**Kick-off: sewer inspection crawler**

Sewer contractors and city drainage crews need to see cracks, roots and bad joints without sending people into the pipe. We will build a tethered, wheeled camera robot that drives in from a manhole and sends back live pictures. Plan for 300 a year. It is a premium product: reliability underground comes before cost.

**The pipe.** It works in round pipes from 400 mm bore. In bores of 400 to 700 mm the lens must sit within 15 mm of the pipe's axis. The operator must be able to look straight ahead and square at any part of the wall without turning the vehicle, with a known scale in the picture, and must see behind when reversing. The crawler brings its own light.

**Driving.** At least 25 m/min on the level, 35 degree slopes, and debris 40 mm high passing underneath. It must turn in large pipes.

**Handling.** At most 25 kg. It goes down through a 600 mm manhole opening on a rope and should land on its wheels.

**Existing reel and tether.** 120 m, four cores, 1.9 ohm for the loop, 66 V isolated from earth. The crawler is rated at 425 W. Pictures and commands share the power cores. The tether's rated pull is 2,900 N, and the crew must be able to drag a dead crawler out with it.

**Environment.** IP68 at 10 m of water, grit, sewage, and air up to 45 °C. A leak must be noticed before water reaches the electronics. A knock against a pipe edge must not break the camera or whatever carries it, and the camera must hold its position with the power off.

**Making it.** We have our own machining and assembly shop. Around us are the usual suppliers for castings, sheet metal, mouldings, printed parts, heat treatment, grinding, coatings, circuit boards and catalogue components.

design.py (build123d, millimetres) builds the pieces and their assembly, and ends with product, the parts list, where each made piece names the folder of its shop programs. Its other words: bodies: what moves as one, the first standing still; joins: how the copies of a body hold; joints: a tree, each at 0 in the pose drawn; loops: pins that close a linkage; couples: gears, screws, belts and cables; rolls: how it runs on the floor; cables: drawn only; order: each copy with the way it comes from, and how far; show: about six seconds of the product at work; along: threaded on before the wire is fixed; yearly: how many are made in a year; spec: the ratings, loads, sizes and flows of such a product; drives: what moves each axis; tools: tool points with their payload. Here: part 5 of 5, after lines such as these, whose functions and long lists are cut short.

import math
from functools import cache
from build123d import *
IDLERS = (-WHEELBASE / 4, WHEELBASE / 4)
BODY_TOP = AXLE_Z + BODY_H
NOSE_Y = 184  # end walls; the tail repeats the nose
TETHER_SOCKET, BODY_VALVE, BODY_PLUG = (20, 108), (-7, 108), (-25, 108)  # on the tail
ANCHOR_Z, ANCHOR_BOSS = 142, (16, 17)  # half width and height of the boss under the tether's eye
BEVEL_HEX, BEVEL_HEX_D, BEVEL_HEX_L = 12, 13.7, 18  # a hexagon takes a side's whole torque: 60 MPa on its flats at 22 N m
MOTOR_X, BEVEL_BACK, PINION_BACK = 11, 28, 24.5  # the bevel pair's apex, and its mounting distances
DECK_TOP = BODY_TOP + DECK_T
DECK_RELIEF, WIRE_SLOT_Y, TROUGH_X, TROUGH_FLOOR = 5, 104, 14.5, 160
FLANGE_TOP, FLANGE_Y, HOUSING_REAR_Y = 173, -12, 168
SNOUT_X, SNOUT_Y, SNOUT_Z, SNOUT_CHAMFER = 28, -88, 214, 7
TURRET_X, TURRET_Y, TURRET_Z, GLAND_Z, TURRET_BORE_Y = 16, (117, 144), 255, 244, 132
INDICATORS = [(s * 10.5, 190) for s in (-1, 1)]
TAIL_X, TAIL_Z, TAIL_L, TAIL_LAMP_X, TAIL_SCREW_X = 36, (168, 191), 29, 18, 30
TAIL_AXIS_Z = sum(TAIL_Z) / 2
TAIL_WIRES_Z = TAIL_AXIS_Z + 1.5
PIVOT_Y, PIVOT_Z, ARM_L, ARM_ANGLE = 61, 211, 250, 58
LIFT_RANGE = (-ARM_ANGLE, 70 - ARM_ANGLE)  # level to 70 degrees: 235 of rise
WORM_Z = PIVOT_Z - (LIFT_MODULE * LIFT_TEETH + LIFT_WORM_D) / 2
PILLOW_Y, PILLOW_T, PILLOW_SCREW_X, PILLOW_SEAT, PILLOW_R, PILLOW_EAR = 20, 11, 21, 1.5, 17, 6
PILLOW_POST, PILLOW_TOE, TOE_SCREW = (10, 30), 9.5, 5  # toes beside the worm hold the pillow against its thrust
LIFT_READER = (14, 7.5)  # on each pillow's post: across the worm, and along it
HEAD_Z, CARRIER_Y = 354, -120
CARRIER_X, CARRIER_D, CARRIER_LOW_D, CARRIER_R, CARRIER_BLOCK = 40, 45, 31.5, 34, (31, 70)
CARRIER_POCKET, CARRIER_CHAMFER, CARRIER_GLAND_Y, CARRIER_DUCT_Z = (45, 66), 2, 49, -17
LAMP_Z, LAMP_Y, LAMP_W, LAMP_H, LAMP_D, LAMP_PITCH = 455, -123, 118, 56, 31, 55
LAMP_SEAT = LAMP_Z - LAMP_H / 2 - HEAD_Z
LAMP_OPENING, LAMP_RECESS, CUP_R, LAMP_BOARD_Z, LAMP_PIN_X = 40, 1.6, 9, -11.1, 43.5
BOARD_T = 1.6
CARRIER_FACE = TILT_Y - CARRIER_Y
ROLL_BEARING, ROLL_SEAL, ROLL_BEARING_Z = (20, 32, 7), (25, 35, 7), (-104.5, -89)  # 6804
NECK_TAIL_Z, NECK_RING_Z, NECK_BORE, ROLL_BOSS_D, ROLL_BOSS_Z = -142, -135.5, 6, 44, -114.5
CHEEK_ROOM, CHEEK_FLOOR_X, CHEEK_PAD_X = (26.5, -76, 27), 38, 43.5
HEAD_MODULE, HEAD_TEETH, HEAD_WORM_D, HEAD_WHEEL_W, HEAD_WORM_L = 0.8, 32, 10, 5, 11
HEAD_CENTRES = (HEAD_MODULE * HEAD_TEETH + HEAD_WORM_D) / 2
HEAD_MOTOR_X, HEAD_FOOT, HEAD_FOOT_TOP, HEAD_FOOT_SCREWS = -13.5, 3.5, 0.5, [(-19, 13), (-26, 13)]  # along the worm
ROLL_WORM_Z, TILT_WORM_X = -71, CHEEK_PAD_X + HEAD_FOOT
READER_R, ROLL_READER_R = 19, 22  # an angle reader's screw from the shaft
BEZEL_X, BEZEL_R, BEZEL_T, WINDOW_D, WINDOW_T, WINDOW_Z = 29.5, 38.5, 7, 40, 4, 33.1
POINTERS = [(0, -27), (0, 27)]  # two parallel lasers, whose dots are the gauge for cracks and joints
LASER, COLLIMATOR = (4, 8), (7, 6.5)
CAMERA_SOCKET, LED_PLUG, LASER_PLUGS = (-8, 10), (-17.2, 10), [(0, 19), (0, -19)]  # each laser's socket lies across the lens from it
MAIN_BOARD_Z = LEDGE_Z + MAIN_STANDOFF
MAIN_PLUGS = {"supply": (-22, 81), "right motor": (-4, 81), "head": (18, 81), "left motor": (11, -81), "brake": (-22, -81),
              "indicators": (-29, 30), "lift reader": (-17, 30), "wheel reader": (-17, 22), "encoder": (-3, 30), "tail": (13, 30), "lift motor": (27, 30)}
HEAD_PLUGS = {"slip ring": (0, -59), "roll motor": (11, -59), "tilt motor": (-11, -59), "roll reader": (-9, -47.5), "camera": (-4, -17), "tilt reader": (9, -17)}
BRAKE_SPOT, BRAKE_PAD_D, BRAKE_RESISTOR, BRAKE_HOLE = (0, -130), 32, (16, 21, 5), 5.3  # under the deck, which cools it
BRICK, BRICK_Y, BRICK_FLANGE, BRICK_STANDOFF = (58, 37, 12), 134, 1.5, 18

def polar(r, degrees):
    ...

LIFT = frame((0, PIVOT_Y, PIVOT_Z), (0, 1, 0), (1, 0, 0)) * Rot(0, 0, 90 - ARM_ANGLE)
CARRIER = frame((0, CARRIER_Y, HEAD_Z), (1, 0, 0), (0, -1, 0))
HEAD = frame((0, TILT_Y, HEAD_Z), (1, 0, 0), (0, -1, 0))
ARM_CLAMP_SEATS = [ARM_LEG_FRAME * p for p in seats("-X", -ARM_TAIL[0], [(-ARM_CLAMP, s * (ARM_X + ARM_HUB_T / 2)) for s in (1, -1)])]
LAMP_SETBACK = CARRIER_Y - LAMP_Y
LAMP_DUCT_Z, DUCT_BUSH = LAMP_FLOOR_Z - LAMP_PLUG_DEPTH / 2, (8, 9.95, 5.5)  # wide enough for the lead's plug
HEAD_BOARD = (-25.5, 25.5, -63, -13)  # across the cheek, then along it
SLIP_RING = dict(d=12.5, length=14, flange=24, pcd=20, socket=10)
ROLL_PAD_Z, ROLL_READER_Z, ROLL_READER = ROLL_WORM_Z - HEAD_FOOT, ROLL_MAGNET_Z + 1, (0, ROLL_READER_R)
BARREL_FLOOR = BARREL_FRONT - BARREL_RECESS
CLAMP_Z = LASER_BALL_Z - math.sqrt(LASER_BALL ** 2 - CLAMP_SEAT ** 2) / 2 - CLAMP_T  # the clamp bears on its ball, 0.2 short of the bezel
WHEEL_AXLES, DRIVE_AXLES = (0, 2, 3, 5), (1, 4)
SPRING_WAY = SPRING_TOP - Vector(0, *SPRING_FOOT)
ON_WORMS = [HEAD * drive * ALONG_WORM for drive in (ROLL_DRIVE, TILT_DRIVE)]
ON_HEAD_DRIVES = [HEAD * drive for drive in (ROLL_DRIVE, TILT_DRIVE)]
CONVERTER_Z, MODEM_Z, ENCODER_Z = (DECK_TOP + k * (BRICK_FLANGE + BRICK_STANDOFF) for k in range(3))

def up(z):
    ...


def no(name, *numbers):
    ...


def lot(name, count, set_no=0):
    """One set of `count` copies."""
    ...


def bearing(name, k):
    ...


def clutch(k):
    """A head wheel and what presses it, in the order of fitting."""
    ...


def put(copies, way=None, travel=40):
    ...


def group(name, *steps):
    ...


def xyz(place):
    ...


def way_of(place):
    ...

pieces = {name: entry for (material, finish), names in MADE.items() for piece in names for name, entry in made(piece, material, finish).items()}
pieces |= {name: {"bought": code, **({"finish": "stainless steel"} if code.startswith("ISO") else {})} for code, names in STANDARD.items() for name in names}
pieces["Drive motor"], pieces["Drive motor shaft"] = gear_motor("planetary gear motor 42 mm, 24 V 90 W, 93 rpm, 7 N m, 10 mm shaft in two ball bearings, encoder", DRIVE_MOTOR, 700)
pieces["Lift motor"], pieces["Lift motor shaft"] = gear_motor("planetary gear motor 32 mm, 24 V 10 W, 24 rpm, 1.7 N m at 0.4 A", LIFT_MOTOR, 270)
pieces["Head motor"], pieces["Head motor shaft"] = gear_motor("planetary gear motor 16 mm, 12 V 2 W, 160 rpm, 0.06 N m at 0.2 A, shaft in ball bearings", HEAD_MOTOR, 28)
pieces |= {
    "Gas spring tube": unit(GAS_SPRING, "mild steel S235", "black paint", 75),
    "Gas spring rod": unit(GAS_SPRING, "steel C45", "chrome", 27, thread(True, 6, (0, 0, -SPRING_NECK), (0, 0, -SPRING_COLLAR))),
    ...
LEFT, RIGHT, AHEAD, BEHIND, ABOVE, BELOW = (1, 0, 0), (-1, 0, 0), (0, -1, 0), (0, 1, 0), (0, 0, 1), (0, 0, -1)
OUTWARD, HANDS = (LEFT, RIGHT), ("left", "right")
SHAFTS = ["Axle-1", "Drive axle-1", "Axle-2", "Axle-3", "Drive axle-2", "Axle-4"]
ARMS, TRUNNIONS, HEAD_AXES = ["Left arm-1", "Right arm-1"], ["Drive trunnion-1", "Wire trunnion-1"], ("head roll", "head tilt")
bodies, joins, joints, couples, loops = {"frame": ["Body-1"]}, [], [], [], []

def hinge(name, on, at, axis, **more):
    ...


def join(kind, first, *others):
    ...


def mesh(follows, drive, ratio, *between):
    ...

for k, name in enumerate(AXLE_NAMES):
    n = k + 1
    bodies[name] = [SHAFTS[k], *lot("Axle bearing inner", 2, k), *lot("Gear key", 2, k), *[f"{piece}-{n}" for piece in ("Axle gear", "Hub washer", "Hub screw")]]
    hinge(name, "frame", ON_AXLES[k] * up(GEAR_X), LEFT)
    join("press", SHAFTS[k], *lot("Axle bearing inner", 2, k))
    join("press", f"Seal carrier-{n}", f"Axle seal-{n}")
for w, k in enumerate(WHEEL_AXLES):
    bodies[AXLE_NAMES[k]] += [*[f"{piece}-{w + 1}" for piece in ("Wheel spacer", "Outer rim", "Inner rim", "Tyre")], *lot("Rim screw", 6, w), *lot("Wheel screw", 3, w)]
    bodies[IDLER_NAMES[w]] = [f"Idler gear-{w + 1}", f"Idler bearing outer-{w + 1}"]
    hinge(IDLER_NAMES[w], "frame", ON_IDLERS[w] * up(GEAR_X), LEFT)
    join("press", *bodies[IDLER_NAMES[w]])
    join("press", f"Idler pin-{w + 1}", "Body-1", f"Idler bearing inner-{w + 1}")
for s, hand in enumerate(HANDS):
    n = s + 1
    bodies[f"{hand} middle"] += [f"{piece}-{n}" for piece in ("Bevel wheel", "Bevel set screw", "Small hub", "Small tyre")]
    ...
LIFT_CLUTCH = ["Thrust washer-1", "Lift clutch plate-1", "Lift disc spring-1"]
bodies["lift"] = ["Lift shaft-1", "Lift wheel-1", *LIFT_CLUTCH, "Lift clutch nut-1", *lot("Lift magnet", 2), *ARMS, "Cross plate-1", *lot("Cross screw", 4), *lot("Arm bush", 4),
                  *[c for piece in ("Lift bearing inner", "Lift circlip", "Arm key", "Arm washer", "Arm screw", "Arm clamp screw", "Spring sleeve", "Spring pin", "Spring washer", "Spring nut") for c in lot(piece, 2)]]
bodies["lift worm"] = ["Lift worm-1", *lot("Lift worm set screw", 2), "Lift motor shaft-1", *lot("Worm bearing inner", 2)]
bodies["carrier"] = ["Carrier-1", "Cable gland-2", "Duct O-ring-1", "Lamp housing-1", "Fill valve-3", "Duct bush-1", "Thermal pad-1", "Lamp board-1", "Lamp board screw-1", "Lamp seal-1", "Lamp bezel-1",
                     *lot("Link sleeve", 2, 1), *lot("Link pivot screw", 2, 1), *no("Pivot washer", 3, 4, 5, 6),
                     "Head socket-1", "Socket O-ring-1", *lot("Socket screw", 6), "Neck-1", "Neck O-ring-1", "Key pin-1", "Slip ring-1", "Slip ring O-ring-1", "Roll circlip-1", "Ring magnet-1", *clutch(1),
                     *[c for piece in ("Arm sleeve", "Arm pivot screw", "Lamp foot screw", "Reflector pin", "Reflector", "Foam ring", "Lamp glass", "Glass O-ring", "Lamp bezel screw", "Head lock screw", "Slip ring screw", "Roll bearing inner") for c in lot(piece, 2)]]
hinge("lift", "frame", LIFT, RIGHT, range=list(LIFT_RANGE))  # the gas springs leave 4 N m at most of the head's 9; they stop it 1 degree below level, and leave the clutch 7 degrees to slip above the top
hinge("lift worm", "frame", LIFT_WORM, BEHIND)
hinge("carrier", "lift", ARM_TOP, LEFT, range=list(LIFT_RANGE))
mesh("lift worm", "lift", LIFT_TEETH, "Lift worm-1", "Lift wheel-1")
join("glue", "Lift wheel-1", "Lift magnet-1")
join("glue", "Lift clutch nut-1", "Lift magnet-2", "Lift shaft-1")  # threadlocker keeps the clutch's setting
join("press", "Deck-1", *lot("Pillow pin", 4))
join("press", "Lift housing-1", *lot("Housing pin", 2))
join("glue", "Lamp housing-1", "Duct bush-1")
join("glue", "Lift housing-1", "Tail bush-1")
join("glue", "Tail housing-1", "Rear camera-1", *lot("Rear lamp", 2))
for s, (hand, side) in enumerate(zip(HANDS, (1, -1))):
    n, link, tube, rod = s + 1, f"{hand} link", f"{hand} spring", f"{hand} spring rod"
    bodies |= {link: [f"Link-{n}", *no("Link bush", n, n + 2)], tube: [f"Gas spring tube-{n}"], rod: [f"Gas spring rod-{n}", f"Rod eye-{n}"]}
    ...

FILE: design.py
# Head
bodies["head roll"] = ["Back plate-1", "Back seal-1", "Roll seal-1", "Fork-1", "Tilt stop pin-1", "Stop pin O-ring-1", "Fill valve-2", "Relief plug-1", "Head board-1", *lot("Back screw", 6), *lot("Cheek screw", 12),
                       *no("Angle reader", 2, 3), *no("Reader screw", 2, 3), *lot("Head drive screw", 8),
                       *[c for piece in ("Roll bearing outer", "Small bearing outer", "Tilt seal", "Head motor", "Head motor bracket", "Worm block", "Cheek cover", "Cheek seal", "Cheek pad") for c in lot(piece, 2)],
                       *[c for piece in ("Head motor screw", "Block bearing outer", "Block pin", "Pad screw", "Head board screw") for c in lot(piece, 4)]]
bodies["head tilt"] = ["Barrel-1", *TRUNNIONS, "Wire liner-1", *clutch(2), "Tilt magnet-1", "Zoom camera-1", "Lens hood-1", "LED board-1", "Barrel seal-1", "Bezel-1", "Window O-ring-1", "Window-1", "Window ring-1",
                       *[c for piece in ("Small bearing inner", "Trunnion O-ring", "Trunnion set screw", "Camera screw", "LED board screw", "Laser", "Laser ball", "Laser clamp") for c in lot(piece, 2)],
                       *lot("Laser clamp screw", 4), *lot("Bezel screw", 4), *lot("Collimator", 4), *lot("LED lens", 6)]
hinge("head roll", "carrier", HEAD * up(ROLL_BEARING_Z[1]), AHEAD)
hinge("head tilt", "head roll", HEAD, RIGHT, range=[-90, 90])
for s, axis in enumerate(HEAD_AXES):
    n = s + 1
    bodies[f"{axis} worm"] = [f"{piece}-{n}" for piece in ("Head worm", "Head worm set screw", "Worm clip", "Head motor shaft")] + lot("Block bearing inner", 2, s)
    hinge(f"{axis} worm", "head roll", ON_WORMS[s], way_of(ON_WORMS[s]))
    mesh(f"{axis} worm", axis, HEAD_TEETH, f"Head worm-{n}", f"Head wheel-{n}")
    join("press", f"Worm block-{n}", *lot("Block bearing outer", 2, s))
    join("press", ("Back plate-1", "Fork-1")[s], *lot("Block pin", 2, s))
    join("snap", f"Worm clip-{n}", f"Head worm-{n}")
    join("glue", f"Clutch nut-{n}", ("Neck-1", TRUNNIONS[0])[s])  # threadlocker keeps the clutch's setting
    join("press", "Back plate-1", f"Roll bearing outer-{n}")
    join("press", TRUNNIONS[s], f"Small bearing inner-{n}")
    join("press", "Fork-1", f"Tilt seal-{n}")
    join("glue", f"Laser ball-{n}", f"Laser-{n}")
join("press", "Back plate-1", "Roll seal-1")
join("glue", "Wire trunnion-1", "Wire liner-1")
join("snap", "Roll circlip-1", "Neck-1")
join("snap", "Window ring-1", "Bezel-1")
join("press", "Neck-1", "Key pin-1")
join("press", "Fork-1", "Tilt stop pin-1")
join("glue", "Ring magnet-1", "Neck-1")
join("glue", "Tilt magnet-1", "Wire trunnion-1")
join("glue", "Lens hood-1", "Zoom camera-1")
join("glue", "Bezel-1", *lot("LED lens", 6), *lot("Collimator", 4))


# Order of assembly
def axle_steps(s):
    """Both bearings are pressed on each axle by their inner rings; then it slides into the body."""
    out, inward, n, along, steps = OUTWARD[s], OUTWARD[1 - s], s + 1, ((BEHIND, AHEAD), (AHEAD, BEHIND))[s], []
    for k in range(3 * s, 3 * s + 3):
        keys = [put(key, way) for key, way in zip(lot("Gear key", 2, k), along)]
        steps += [group(f"axle {k + 1}", put(SHAFTS[k]), put(bearing("Axle", 2 * k + 1), inward), *keys, put(f"Axle gear-{k + 1}", out, 60), put(bearing("Axle", 2 * k + 2), out)),
                  put(f"@axle {k + 1}", out, 60)]
    return steps + [{"put": [f"Bevel wheel-{n}"], "path": [[(BEVEL_HEX_L + 1) * inward[0], 0, 0], [0, 0, 90]]}, put(f"Bevel set screw-{n}", ABOVE, 60)]


def motor_steps(s):
    """The drive axle is drawn 7 out of mesh while the motor comes down on its dowels."""
    n, back, nose, k = s + 1, (AHEAD, BEHIND)[s], (BEHIND, AHEAD)[s], DRIVE_AXLES[s]
    drawn = [SHAFTS[k], f"Axle gear-{k + 1}", *lot("Gear key", 2, k), *bearing("Axle", 2 * k + 1), *bearing("Axle", 2 * k + 2), f"Bevel wheel-{n}", f"Bevel set screw-{n}"]
    return [group(f"motor {n}", put(f"Motor bracket-{n}"), group(f"pinion {n}", put(f"Bevel pinion-{n}"), put(bearing("Pinion", 2 * n - 1), back)), put(f"@pinion {n}", nose),
                  put(bearing("Pinion", 2 * n), back), put([f"Drive motor-{n}", f"Drive motor shaft-{n}"], back), put(lot("Motor screw", 4, s), nose), put(f"Gap pad-{n}", ABOVE)),
            put(lot("Bracket pin", 2, s), ABOVE), put(f"@motor {n}", ABOVE, 90) | {"aside": dict.fromkeys(drawn, [7 * v for v in OUTWARD[s]])}, put(lot("Bracket screw", 4, s), ABOVE)]


def cover_steps(s):
    """The idlers, cover and seals of one side."""
    out, inward, n = OUTWARD[s], OUTWARD[1 - s], s + 1
    steps = []
    for k in (2 * s + 1, 2 * s + 2):
        steps += [group(f"idler {k}", put(f"Idler gear-{k}"), put(bearing("Idler", k), out)), put(f"@idler {k}", out, 60)]
    steps += [put(f"Cover seal-{n}", out, 60), put(f"Gear cover-{n}", out, 60), put(lot("Cover screw", 12, s), out)]
    for k in range(3 * s + 1, 3 * s + 4):
        steps += [group(f"seal carrier {k}", put(f"Seal carrier-{k}"), put(f"Axle seal-{k}", inward), put(f"Carrier O-ring-{k}", inward)), put(f"@seal carrier {k}", out, 60)]
    return [put(lot("Idler pin", 2, s), out), *steps, put(lot("Carrier screw", 12, s), out)]

def wheel_steps(s):
    out, inward, n = OUTWARD[s], OUTWARD[1 - s], s + 1
    steps = [group(f"small wheel {n}", put(f"Small hub-{n}"), put(f"Small tyre-{n}", inward)), put(f"@small wheel {n}", out), put(lot("Wheel spacer", 2, s), out),
             put(lot("Hub washer", 3, s), out), put(lot("Hub screw", 3, s), out, 50)]
    for w in (2 * s, 2 * s + 1):
        steps += [group(f"wheel {w + 1}", put(f"Outer rim-{w + 1}"), put(f"Tyre-{w + 1}", inward, 60), put(f"Inner rim-{w + 1}", inward), put(lot("Rim screw", 6, w), out)), put(f"@wheel {w + 1}", out, 60)]
    return steps + [put(lot("Wheel screw", 6, s), out, 50)]


def head_drive(s):
    """A worm in its block and on its motor, then on its dowels, then the wheel with its clutch."""
    n, name, along, out = s + 1, f"{HEAD_AXES[s]} drive", way_of(ON_WORMS[s]), way_of(ON_HEAD_DRIVES[s])
    back, side = [-v for v in along], xyz(ON_WORMS[s].y_axis.direction)
    motor = group(f"{HEAD_AXES[s]} motor", put(f"Head motor bracket-{n}"), put([f"Head motor-{n}", f"Head motor shaft-{n}"], back), put(lot("Head motor screw", 2, s), along))
    return [group(name, put(f"Worm block-{n}"), put(bearing("Block", 2 * n - 1), back), put(bearing("Block", 2 * n), along), put(f"Head worm-{n}", back), put(f"Worm clip-{n}", side, 15),
                  motor, put(f"@{HEAD_AXES[s]} motor", back), put(f"Head worm set screw-{n}", (ABOVE, BELOW)[s], 20)),
            put(lot("Block pin", 2, s), out), put(f"@{name}", out), put(lot("Head drive screw", 4, s), out), *[put(copy, out) for copy in clutch(n)]]


def both_sides(step):
    return [part for s in (0, 1) for part in step(s + 1, OUTWARD[s], OUTWARD[1 - s])]


ARM_BACK = xyz(LIFT.x_axis.direction)
order = [
    put("Body-1"), *[step for steps in (axle_steps, motor_steps, cover_steps) for s in (0, 1) for step in steps(s)],
    put(["Tether socket-1", "Fill valve-1", "Relief plug-2", "Tether anchor-1"], BEHIND),
    put(lot("Board standoff", 4), ABOVE), put("Main board-1", ABOVE), put(lot("Main board screw", 4), ABOVE), put("Deck seal-1", ABOVE),
    group("worm drive", put("Lift worm-1"), put(bearing("Worm", 1), AHEAD), put(bearing("Worm", 2), BEHIND), put("Worm pillow-1", AHEAD), put("Worm pillow-2", BEHIND),
          group("lift motor", put("Lift motor bracket-1"), put(["Lift motor-1", "Lift motor shaft-1"], AHEAD), put(lot("Lift motor screw", 4), BEHIND)), put("@lift motor", AHEAD),
          put(lot("Lift worm set screw", 2), ABOVE), put(no("Angle reader", 1, 4), ABOVE), put(no("Reader screw", 1, 4), ABOVE)),
    group("housing", put("Lift housing-1"), put(lot("Housing pin", 2), BELOW),  # the shaft goes through wheel, clutch and nut; the nut is set from below, against a torque arm on the shaft
          group("lift wheel", put("Lift wheel-1"), put("Lift magnet-1", LEFT)), put("@lift wheel", BELOW, 70), *[put(copy, BELOW, 70) for copy in LIFT_CLUTCH],
          group("lift nut", put("Lift clutch nut-1"), put("Lift magnet-2", LEFT)), put("@lift nut", BELOW, 70),
          group("lift shaft", put("Lift shaft-1"), put(bearing("Lift", 1), LEFT), put("Lift circlip-1", LEFT)), put("@lift shaft", LEFT, 130),
          put(bearing("Lift", 2), RIGHT), put("Lift circlip-2", RIGHT), *both_sides(lambda n, out, _: [put(f"Lift seal-{n}", out)]),
          put(lot("Indicator gasket", 2), AHEAD), put(lot("Indicator", 2), AHEAD), put("Front plate-1", AHEAD), put(lot("Plate screw", 4), AHEAD), put("Cable gland-1", AHEAD, 20),
          put("Purge seal-1", ABOVE), put("Purge screw-1", ABOVE), put("Lowering eye-1", BEHIND),
          group("tail", put("Tail housing-1"), put(["Rear camera-1", *lot("Rear lamp", 2)], BEHIND), put("Tail seal-1", AHEAD)),
          put("Tail bush-1", BEHIND), put("@tail", BEHIND), put(lot("Tail screw", 2), BEHIND), put("Housing seal-1", BELOW)),
    group("deck", put("Deck-1"), put("Brake resistor-1", BELOW), put("Resistor screw-1", BELOW), put(lot("Pillow pin", 4), ABOVE), put("@worm drive", ABOVE), put(lot("Pillow screw", 6), ABOVE), put("Converter-1", ABOVE), put(lot("Stack standoff", 4), ABOVE),
          put("Modem-1", ABOVE), put(lot("Stack standoff", 4, 1), ABOVE), put("Video encoder-1", ABOVE), put(lot("Stack screw", 4), ABOVE),
          put("@housing", ABOVE, 80), put(lot("Housing screw", 10), BELOW), put(lot("Clevis", 2), ABOVE), put([*lot("Clevis screw", 4), *lot("Toe screw", 2)], ABOVE)),
    put("@deck", ABOVE), put([*lot("Corner screw", 4), *lot("Side screw", 2), *lot("Strip screw", 2), *lot("Flange screw", 2)], ABOVE),
    put(lot("Arm key", 2), ARM_BACK, 20),
    *both_sides(lambda n, out, inward: [group(f"arm {n}", put(ARMS[n - 1]), put(f"Arm bush-{2 * n - 1}", inward), put(f"Arm bush-{2 * n}", out)), put(f"@arm {n}", out), put(f"Arm washer-{n}", out), put(f"Arm screw-{n}", out)]),
    put("Cross plate-1", ARM_BACK), *both_sides(lambda n, out, _: [put(no("Cross screw", n, n + 2), out)]), put(lot("Arm clamp screw", 2), way_of(LIFT * ARM_CLAMP_SEATS[0]), 25),
    group("carrier", put("Carrier-1"), put("Cable gland-2", BEHIND), put("Duct O-ring-1", ABOVE),  # the lamp's lead comes up into the open housing, and is plugged as the board goes in
          group("lamp", put("Lamp housing-1"), put("Duct bush-1", BELOW)), put("@lamp", ABOVE), put(lot("Lamp foot screw", 2), ABOVE, 60), put("Fill valve-3", BEHIND),
          put("Thermal pad-1", AHEAD), put("Lamp board-1", AHEAD), put("Lamp board screw-1", AHEAD), put("Lamp seal-1", AHEAD),
          *both_sides(lambda n, *_: [group(f"reflector {n}", put(f"Reflector-{n}"), put([f"Reflector pin-{n}", f"Foam ring-{n}"], BEHIND)), put(f"@reflector {n}", AHEAD)]),
          group("lamp front", put("Lamp bezel-1"), put(lot("Glass O-ring", 2), BEHIND), put(lot("Lamp glass", 2), BEHIND)), put("@lamp front", AHEAD), put(lot("Lamp bezel screw", 2), AHEAD),
          group("socket", put("Head socket-1"), put("Socket O-ring-1", BEHIND)), put("@socket", AHEAD), put(lot("Socket screw", 6), AHEAD)),
    put("@carrier", AHEAD, 80),
    *both_sides(lambda n, out, inward: [
        put(f"Arm sleeve-{n}", out), put(no("Link sleeve", n, n + 2), out), group(f"link {n}", put(f"Link-{n}"), put(no("Link bush", n, n + 2), out)), put(f"@link {n}", out),
        put(no("Pivot washer", n, n + 2, n + 4), out), put([f"Arm pivot screw-{n}", *no("Link pivot screw", n, n + 2)], out),
        group(f"spring {n}", put([f"Gas spring tube-{n}", f"Gas spring rod-{n}"]), put(f"Rod eye-{n}", xyz(SPRING_WAY.normalized())), put(f"Spring sleeve-{n}", out)), put(f"@spring {n}", (0, -0.7, 0.7), 60),
        put(f"Clevis pin-{n}", out), put(f"Clevis nut-{n}", inward, 15), put(f"Spring pin-{n}", out), put(f"Spring washer-{n}", inward, 15), put(f"Spring nut-{n}", inward, 15)]),
    group("roll unit", put("Back plate-1"), put(bearing("Roll", 1), BEHIND), put(bearing("Roll", 2), AHEAD), put("Roll seal-1", BEHIND),
          group("neck", put("Neck-1"), put("Key pin-1", BELOW), put("Slip ring O-ring-1", BEHIND), put("Slip ring-1", BEHIND), put(lot("Slip ring screw", 2), BEHIND), put("Neck O-ring-1", BEHIND)),
          put("@neck", BEHIND, 70), put("Roll circlip-1", AHEAD), put("Ring magnet-1", AHEAD), put("Angle reader-2", AHEAD), put("Reader screw-2", AHEAD), *head_drive(0), put("Back seal-1", AHEAD)),
    group("head", put("Fork-1"), *both_sides(lambda n, out, _: [put(f"Tilt seal-{n}", out)]), put("Barrel-1", AHEAD, 90),
          *both_sides(lambda n, out, inward: [group(f"trunnion {n}", put(TRUNNIONS[n - 1]), put(bearing("Small", n), inward), put(f"Trunnion O-ring-{n}", inward)), put(f"@trunnion {n}", out)]),
          put("Wire liner-1", RIGHT), group("stop pin", put("Tilt stop pin-1"), put("Stop pin O-ring-1", RIGHT)), put("@stop pin", LEFT), put(lot("Trunnion set screw", 2), AHEAD),
          put("Zoom camera-1", AHEAD, 80), put(lot("Camera screw", 2), AHEAD), put("LED board-1", AHEAD), put(lot("LED board screw", 2), AHEAD), put(["Lens hood-1", "Barrel seal-1"], AHEAD),
          group("bezel", put("Bezel-1"), put("Window O-ring-1", BEHIND), put("Window-1", BEHIND), put("Window ring-1", BEHIND), put(lot("LED lens", 6), AHEAD), put(lot("Collimator", 4), BEHIND),
                *both_sides(lambda n, *_: [group(f"laser {n}", put(f"Laser-{n}"), put(f"Laser ball-{n}", AHEAD)), put(f"@laser {n}", BEHIND)]),
                put(lot("Laser clamp", 2), BEHIND), put(lot("Laser clamp screw", 4), BEHIND)),  # the lasers are aimed as these screws are tightened
          put("@bezel", AHEAD), put(lot("Bezel screw", 4), AHEAD), *head_drive(1),
          put("Tilt magnet-1", RIGHT), put(["Angle reader-3", "Head board-1"], RIGHT), put(["Reader screw-3", *lot("Head board screw", 4)], RIGHT),
          put("@roll unit", BEHIND), put(lot("Back screw", 6), BEHIND),
          *both_sides(lambda n, out, inward: [group(f"cheek {n}", put(f"Cheek cover-{n}"), put(f"Cheek seal-{n}", inward)), put(f"@cheek {n}", out), put(lot("Cheek screw", 6, n - 1), out)]),
          put(lot("Cheek pad", 2), AHEAD), put(lot("Pad screw", 4), AHEAD), put(["Fill valve-2", "Relief plug-1"], ABOVE)),
    put("@head", AHEAD, 60), *both_sides(lambda n, out, _: [put(f"Head lock screw-{n}", out)]),
    put("Guard bracket-1", AHEAD), put(lot("Guard screw", 4), AHEAD), put("Guard loop-1", AHEAD), put(lot("Guard clamp screw", 4), ABOVE),
    *wheel_steps(0), *wheel_steps(1),
]


def cable(d, colour, *runs):
    """Each run is a body and its points; a point is a place, then the way that the cable heads there, unless it hangs free."""
    def point(body, p):
        place, way = (HEAD * Pos(p[:3]), (p[3], -p[5], p[4])) if body in HEAD_AXES else (p[:3], p[3:])
        return [body, xyz(place), *([xyz(Vector(way).normalized())] if way else [])]
    return {"d": d, "finish": f"{colour} plastic", "through": [point(body, p) for body, *points in runs for p in points]}


def service_loop(x, back, z):
    """Down through the deck's slot at x, round the rear bay at the height z, and ahead again at `back`: slack enough to plug the lead while the deck stands beside the body."""
    turn = LOOP_Y - abs(back - x) / 2
    return (x, WIRE_SLOT_Y - 2, DECK_TOP, 0, 0.1, -1), (x, WIRE_SLOT_Y + 18, z, 0, 1, 0), (x, turn, z, 0, 1, 0), ((x + back) / 2, LOOP_Y, z, back - x, 0, 0), (back, turn, z, 0, -1, 0)


def to_main(plug, x, back, z):
    """Round a service loop, and on to a plug of the main board."""
    (px, py), top = MAIN_PLUGS[plug], MAIN_BOARD_Z + BOARD_T
    if py > IDLERS[1]:
        return *service_loop(x, back, z), (px, py, top + 3, 0, -1, 0)
    return *service_loop(x, back, z), (back, WIRE_SLOT_Y - 20, BODY_TOP - 1, 0, -1, 0), (px, py + 11, BODY_TOP - 2, 0, -1, 0), (px, py, top, 0, 0, -1)


def from_tether(x, z, dz):
    """From the plug behind the tether's socket, along the motor and back under the loops, then up through the deck's slot at x."""
    sx, sz = TETHER_SOCKET[0], TETHER_SOCKET[1] + dz
    return (sx, NOSE_Y - 22, sz, 0, -1, 0), (sx + 6, 112, sz + 2, 0, -1, 0.1), (sx + 8, 94, z - 14, 0, 0, 1), (sx + 8, 112, z, 0, 1, 0), (sx + 8, 146, z, 0, 1, 0), ((sx + 8 + x) / 2, LOOP_Y, z, -1, 0, 0), \
        (x, 140, z + 2, 0, -1, 0.1), (x, WIRE_SLOT_Y - 3, DECK_TOP - 4, 0, -0.1, 1)


def to_head(plug):
    """From the fork's base room round the edge of the head board to one of its plugs."""
    y, z = HEAD_PLUGS[plug]
    return (-41, -y, HEAD_BOARD[2] - 7, -1, 0, 0), (-52, -y, HEAD_BOARD[2] - 1, -0.2, 0, 1), (-CHEEK_PAD_X - BOARD_T, -y, z, 1, 0, 0)


def from_laser(s):
    """Half a turn round the lens to the socket on the far side: the plugs are pushed in with the bezel held 50 mm off and turned half round."""
    turn = [(*polar(s * LEAD_RING_R, a), LEAD_RING_Z, *polar(s, a + 90), 0) for a in (145, 180, 220)]
    return (-s * LASER[0] / 3, s * (POINTERS[1][1] - LASER[0] / 3), CLAMP_Z - 1.2, -s, -s, 0), (-s * 7, s * 20, CLAMP_Z - 0.6, -s, -s, 0.1), *turn, (-s * 3, s * LASER_PLUGS[1][1], BARREL_FLOOR + BOARD_T + 1.5, s, 0, 0)


def in_carrier(x, y, z, *way):
    """A point that is given in the carrier's own frame."""
    return *xyz(CARRIER * Pos(x, y, z)), way[0], -way[2], way[1]


# Rails: the reel feeds 66 V, isolated from earth and watched by an insulation monitor, through its fuse and stop button. The tether's four cores run as two pairs (120 m, 1.9 ohm) and carry the
# modem's signal too. With every load at its limit, 16.8 A at 24 V, the converter draws 424 W at 50 V and 8.5 A; the tether could pass 570 W. The converter lies on the deck and limits at 21 A.
# Main board: 24 V to two bridges that chop at 6.4 A (drive motors, 3.8 A rated, each with its encoder in one lead) and one that chops at 0.5 A (lift motor). The link has a converter of its own:
# 14 V, 3 A to the video encoder and the modem, and from it 3.3 V to the controller, the lift's two angle readers, the inclinometer and the pressure sensor. So has each load outside the body, and a
# short there stops nothing else: 14 V, 3 A to the twin lamp; 14 V, 0.6 A to the rear lamps; 5 V, 0.6 A to the rear camera; 5 V, 0.6 A to the indicators.
# What the wheels give back goes into the brake resistor (3.3 ohm: 8 A, 210 W in pulses, 30 W for long): a comparator switches it on at 26.5 V, and the controller reads the rail.
# The encoder takes both video pairs and the controller's serial line, and hands them to the modem as Ethernet, in one lead with the modem's 14 V.
# The blue cable takes the lamp's 14 V to the carrier, and 24 V (1 A fuse), the serial bus and the video pair through the slip ring to the head board. Its 60 V converter gives 14 V to the zoom camera,
# the LED board (5 V for the lasers) and the bridges of roll and tilt (pulsed down to 12 V, chopping at 0.32 A); a second converter gives 3.3 V to its controller, its pressure sensor and both angle readers.
# The worms are the brakes; the drive motors brake by shorted windings.
BRICK_FRONT, BRICK_LEADS, OVER_BRICK, LOOP_Y = BRICK_Y - BRICK[1] / 2, 8, DECK_TOP + BRICK[2] + 3.5, 162
LEAD_RING_R, LEAD_RING_Z, POST_LEAD_Z = 17.5, 30.2, WORM_Z + PILLOW_POST[1] + 1.2
READER_LEAD_X, READER_LEAD_Y = LIFT_READER[0], PILLOW_Y + LIFT_READER[1] + 3
LEAD_COIL = [(*polar(13.5, a), z, *polar(1, a + 90), 0.05) for a, z in ((180, -24), (270, -23), (0, -21), (90, -19))]  # lets the slip ring's plug reach out of the socket
cables = [
    cable(4, "red", ("frame", *from_tether(-24, 137, -2), (-24, BRICK_FRONT, CONVERTER_Z + BRICK_LEADS, 0, 1, 0))),
    cable(3, "white", ("frame", *from_tether(-5, 141, 2), (-5, 103, MODEM_Z - 5, 0, 0, 1), (-5, BRICK_FRONT, MODEM_Z + BRICK_LEADS, 0, 1, 0))),
    cable(4, "red", ("frame", (5, BRICK_FRONT, CONVERTER_Z + BRICK_LEADS, 0, -1, 0), *to_main("supply", 5, -22, 146))),
    cable(3, "white", ("frame", (-16, BRICK_FRONT, ENCODER_Z + BRICK_LEADS, 0, -1, 0), (-16, BRICK_FRONT - 10, MODEM_Z + 18, 0, 0, -1), (-16, BRICK_FRONT, MODEM_Z + BRICK_LEADS, 0, 1, 0))),
    cable(3, "white", ("frame", (17, BRICK_FRONT, ENCODER_Z + BRICK_LEADS, 0, -1, 0), (17, 102, ENCODER_Z - 6, 0, 0, -1), *to_main("encoder", 17, -3, 150))),
    cable(5, "black", ("frame", (MOTOR_X, -162.5, 128, 0, 0, 1), (MOTOR_X, -142, 146, 0, 1, 0), (*MAIN_PLUGS["left motor"], MAIN_BOARD_Z + BOARD_T + 3, 0, 1, 0))),
    cable(5, "black", ("frame", (-MOTOR_X, 162.5, 128, 0, -1, 0.5), (-MOTOR_X + 3, 125, 136, 0, -1, 0.1), (*MAIN_PLUGS["right motor"], MAIN_BOARD_Z + BOARD_T + 3, 0, -1, 0))),
    cable(2.5, "black", ("frame", (7, -65, WORM_Z + 12.2, 0.3, 0.2, 1), (16, -50, 199, 0, 1, 0), (16, 8, 199, 0, 1, 0), (21, 34, 195, 0.1, 1, -0.3), (22, 84, 184, 0, 1, -0.2), *to_main("lift motor", 22, 38, 150))),
    cable(2, "grey", ("frame", (-READER_LEAD_X, PIVOT_Y + READER_LEAD_Y, POST_LEAD_Z, 0, 1, 0), (-11.5, 100, 196, 0, 0.1, -1), *to_main("lift reader", -10, -26, 154))),
    cable(2, "grey", ("frame", (READER_LEAD_X, PIVOT_Y - READER_LEAD_Y, POST_LEAD_Z, 0, -1, 0), (6, 22, 201, -1, 0, -0.4), (-3, 31, 196, 0, 1, -0.1), (-12, 46, 190, -0.8, 0.6, -0.6), (-20, 60, 183, -0.2, 1, -0.1),
                      (-21, 92, 180, 0, 1, -0.3), *to_main("wheel reader", -21, -34, 151))),
    # The brake resistor's lead has its service loop in the front bay
    cable(4, "red", ("frame", (BRAKE_SPOT[0], BRAKE_SPOT[1] + BRAKE_RESISTOR[1] - BRAKE_HOLE + 6, BODY_TOP - 2.7, 0, 1, 0), (-14, -94, 154, -1, 0, 0), (-34, -114, 150, 0, -1, -0.2), (-34, -150, 141, 0, -1, -0.2), (-20, -164, 139, 1, 0, 0),
                     (-6, -150, 140, 0, 1, 0), (-22, -100, MAIN_BOARD_Z + BOARD_T + 2.5, 0, 1, 0), (*MAIN_PLUGS["brake"], MAIN_BOARD_Z + BOARD_T + 2.5, 0, 1, 0))),
    *[cable(1.2, colour, ("frame", (x, SNOUT_Y + 8, z + dz, 0, 1, 0), (1.1 * x, -70, 199 + dz, 0, 0.7, 1), (1.2 * x, -55, 204 + dz, 0, 1, 0), (1.4 * x, 8, 204 + dz, 0, 1, 0),
                           (1.9 * x, 34, 200 + dz, 0, 1, -0.2), (2.5 * x, 84, 187 + dz, 0, 1, -0.2), *to_main("indicators", 2.6 * x + dz, 2.6 * x - 12 + dz, 155 + dz)))
      for x, z in INDICATORS for colour, dz in (("red", 0.7), ("black", -0.7))],
    cable(3, "grey", ("frame", (0, HOUSING_REAR_Y + TAIL_L - 12, TAIL_AXIS_Z, 0, -1, 0), (0, 160, OVER_BRICK, 0, -1, 0), (11, 114, OVER_BRICK, 0.1, -1, 0), *to_main("tail", 11, 32, 154))),
    *[cable(1.2, colour, ("frame", (s * TAIL_LAMP_X, HOUSING_REAR_Y + TAIL_L - 8, TAIL_AXIS_Z + dz, 0, -1, 0), (s * TAIL_LAMP_X, HOUSING_REAR_Y + 13, TAIL_AXIS_Z + dz, 0, -1, 0),
                           (s * 3, HOUSING_REAR_Y, TAIL_WIRES_Z + dz, 0, -1, 0), (s * 3, 152, OVER_BRICK + dz, 0, -1, 0), (11 + s * 2.5, 114, OVER_BRICK + dz, 0.1, -1, 0),
                           *to_main("tail", 11 + s * 2.5, 32 - s * 2.5, 154 + dz)))
      for s in (-1, 1) for colour, dz in (("red", 0.7), ("black", -0.7))],
    cable(5, "#1e96e6", ("frame", (0, TURRET_Y[0], GLAND_Z, 0, 1, 0), (0, TURRET_BORE_Y + 2, 234, 0, 0, -1), (0, 118, 222, 0, -1, -0.1), (0, 100, 202, 0, 0, -1), (-4, 98, 186, -0.5, 0, -1), *to_main("head", -15, 18, 149))),
    # The lift's loop hangs free and is 295 long, 20 more than it needs with the arms level; its points go with the links whose motion it follows
    cable(9, "#1e96e6", ("frame", (0, TURRET_Y[0], GLAND_Z, 0, -1, 0), (0, TURRET_Y[0] - 21, GLAND_Z, 0, -1, 0), (-20, 14, 246)), ("right spring rod", (-30, -42, 283)), ("lift", (-16, -28, 362)),
          ("carrier", (0, CARRIER_Y + CARRIER_D + 21, HEAD_Z + CARRIER_GLAND_Y, 0, -1, 0.15), (0, CARRIER_Y + CARRIER_D, HEAD_Z + CARRIER_GLAND_Y, 0, -1, 0))),
    cable(4, "black", ("carrier", *[in_carrier(*p) for p in ((0, CARRIER_GLAND_Y - 2, -CARRIER_D, 0, 0, 1), (0, CARRIER_GLAND_Y - 2, -30, 0, 0, 1), (0, 35, -18, 0, -1, 0), (-3, 15, -22, -0.7, -1, -0.3), *LEAD_COIL,
                                                           (0, 2.5, NECK_TAIL_Z - CARRIER_FACE - SLIP_RING["socket"] + 2.5, 1, -1, 0.3))])),
    cable(3, "red", ("carrier", *[in_carrier(*p) for p in ((0, CARRIER_GLAND_Y + 2, -CARRIER_D, 0, 0, 1), (0, LAMP_SEAT - 6, LAMP_DUCT_Z + LAMP_SETBACK, 0, 1, 0), (0, LAMP_SEAT + 7, LAMP_DUCT_Z + LAMP_SETBACK, 0, 1, 0),
                                                         (0, LAMP_Z - HEAD_Z - 2, LAMP_BOARD_Z + LAMP_SETBACK - 2.5, 0, 1, 0.1))])),
    cable(2, "black", ("head roll", (0, 0, NECK_TAIL_Z + SLIP_RING["length"] + 2, 0, 0, 1), (1.5, 0, -68, 0, 0, 1), (-6, 0, -60, -1, 0, 0), (-20, 0, -61, -1, 0, -0.1), *to_head("slip ring"))),
    cable(2, "red", ("head roll", (HEAD_MOTOR_X - 30, -HEAD_CENTRES, ROLL_WORM_Z, -1, 0, 0), *to_head("roll motor")[1:])),
    cable(2, "red", ("head roll", (TILT_WORM_X, HEAD_CENTRES, HEAD_MOTOR_X - 30, 0, 0, -1), (46, 19, -58, -0.2, 0, -1), (36, 20, -66, -1, 0, 0), (-10, 19, -66, -1, 0, 0), *to_head("tilt motor"))),
    cable(1.5, "grey", ("head roll", (-2.7, ROLL_READER_R, ROLL_READER_Z + 1.2, -1, 0, 0), (-22, 16, -71, -1, -0.4, 0.3), *to_head("roll reader"))),
    cable(1.5, "grey", ("head roll", (-CHEEK_PAD_X - 1.2, -2.7, READER_R, 0, -1, 0), (-50, -15, 4, 0, 0, -1), (-CHEEK_PAD_X - BOARD_T, -HEAD_PLUGS["tilt reader"][0], HEAD_PLUGS["tilt reader"][1], 1, 0, 0))),
    # The camera's lead is drawn back through the liner as the camera slides in, and its plug passes the liner end on; it sweeps round beside the camera to the socket
    cable(2.5, "black", ("head roll", (-CHEEK_PAD_X - BOARD_T, -HEAD_PLUGS["camera"][0], HEAD_PLUGS["camera"][1], -1, 0, 0), (-53.8, 0, -9, 0, 0, 1), (-46, 0, 0, 1, 0, 0)),
          ("head tilt", (-25, 1, 1, 1, 0, 0), (-17, 4, -6, 0, 0.5, -1), (-17, -1, -17, 0, -1, -0.2), (-17, -9, -8, 0, 0, 1), (-16.5, *CAMERA_SOCKET, 0, 0, 1))),
    # The LED board's lead has 60 mm of slack, in a loop beside the camera: it is plugged with the board held out of the barrel
    cable(1.5, "red", ("head tilt", (-22, 0, 1, 1, 0, 0), (LED_PLUG[0], 5, 1, 0, 1, -0.2), (LED_PLUG[0], 8.5, -7, 0, 0, -1), (LED_PLUG[0], 8.5, -19, 0, 0, -1), (LED_PLUG[0], 13, -23.5, 0, 1, 0), (LED_PLUG[0], 17.5, -19, 0, 0, 1),
                       (LED_PLUG[0], 17.5, 4, 0, 0, 1), (*LED_PLUG, BARREL_FLOOR - 6, 0, 0, 1), (*LED_PLUG, BARREL_FLOOR, 0, 0, 1))),
    *[cable(1, "red", ("head tilt", *from_laser(s))) for s in (-1, 1)],
]

product = {
    "name": "Sewer inspection crawler", "yearly": 300,
    "pieces": pieces, "bodies": bodies, "joins": joins, "joints": joints, "couples": couples, "loops": loops, "order": order, "cables": cables,
    "drives": [
        *[{"joint": f"{hand} front", "by": [f"Drive motor-{s + 1}", f"Drive motor shaft-{s + 1}"], "rated": 13, "peak": 22, "speed": 279} for s, hand in enumerate(HANDS)],
        {"joint": "lift", "by": ["Lift motor-1", "Lift motor shaft-1"], "rated": 13, "peak": 17, "speed": 6, "brake": True},  # here and in the head the worm locks itself, in place of a brake
        *[{"joint": axis, "by": [f"Head motor-{s + 1}", f"Head motor shaft-{s + 1}"], "rated": 0.6, "peak": 1.2, "speed": 30, "brake": True} for s, axis in enumerate(HEAD_AXES)],
    ],
    "tools": [{"on": "Window-1", "at": xyz(HEAD * up(WINDOW_Z + WINDOW_T)), "payload_kg": 0}],
    "rolls": {"along": list(AHEAD), "wheels": [["left front", "Tyre-1"], ["right front", "Tyre-4"]]},  # the rear wheels roll too, turned by the gear trains
    "show": [{"move": {"lift": LIFT_RANGE[0]}, "seconds": 1.2}, {"light": True, "seconds": 0.2}, {"move": {"roll": 400}, "seconds": 1.4}, {"move": {"lift": 0}, "seconds": 1.1},
             {"move": {"head tilt": 90}, "seconds": 0.6}, {"move": {"head roll": 360}, "seconds": 1.6}, {"move": {"head tilt": 0}, "seconds": 0.5}],
    "spec": {"size": [320, 737, 483], "grams": 21200, "volts": 66, "watts": 425, "ip": 68,
             "loads": [{"on": "Tether anchor-1", "newtons": 2900, "way": list(BEHIND), "at": [0, NOSE_Y + ANCHOR_BOSS[1] + 47, ANCHOR_Z]}, {"joint": "left front", "newton_metres": 13}]},
}
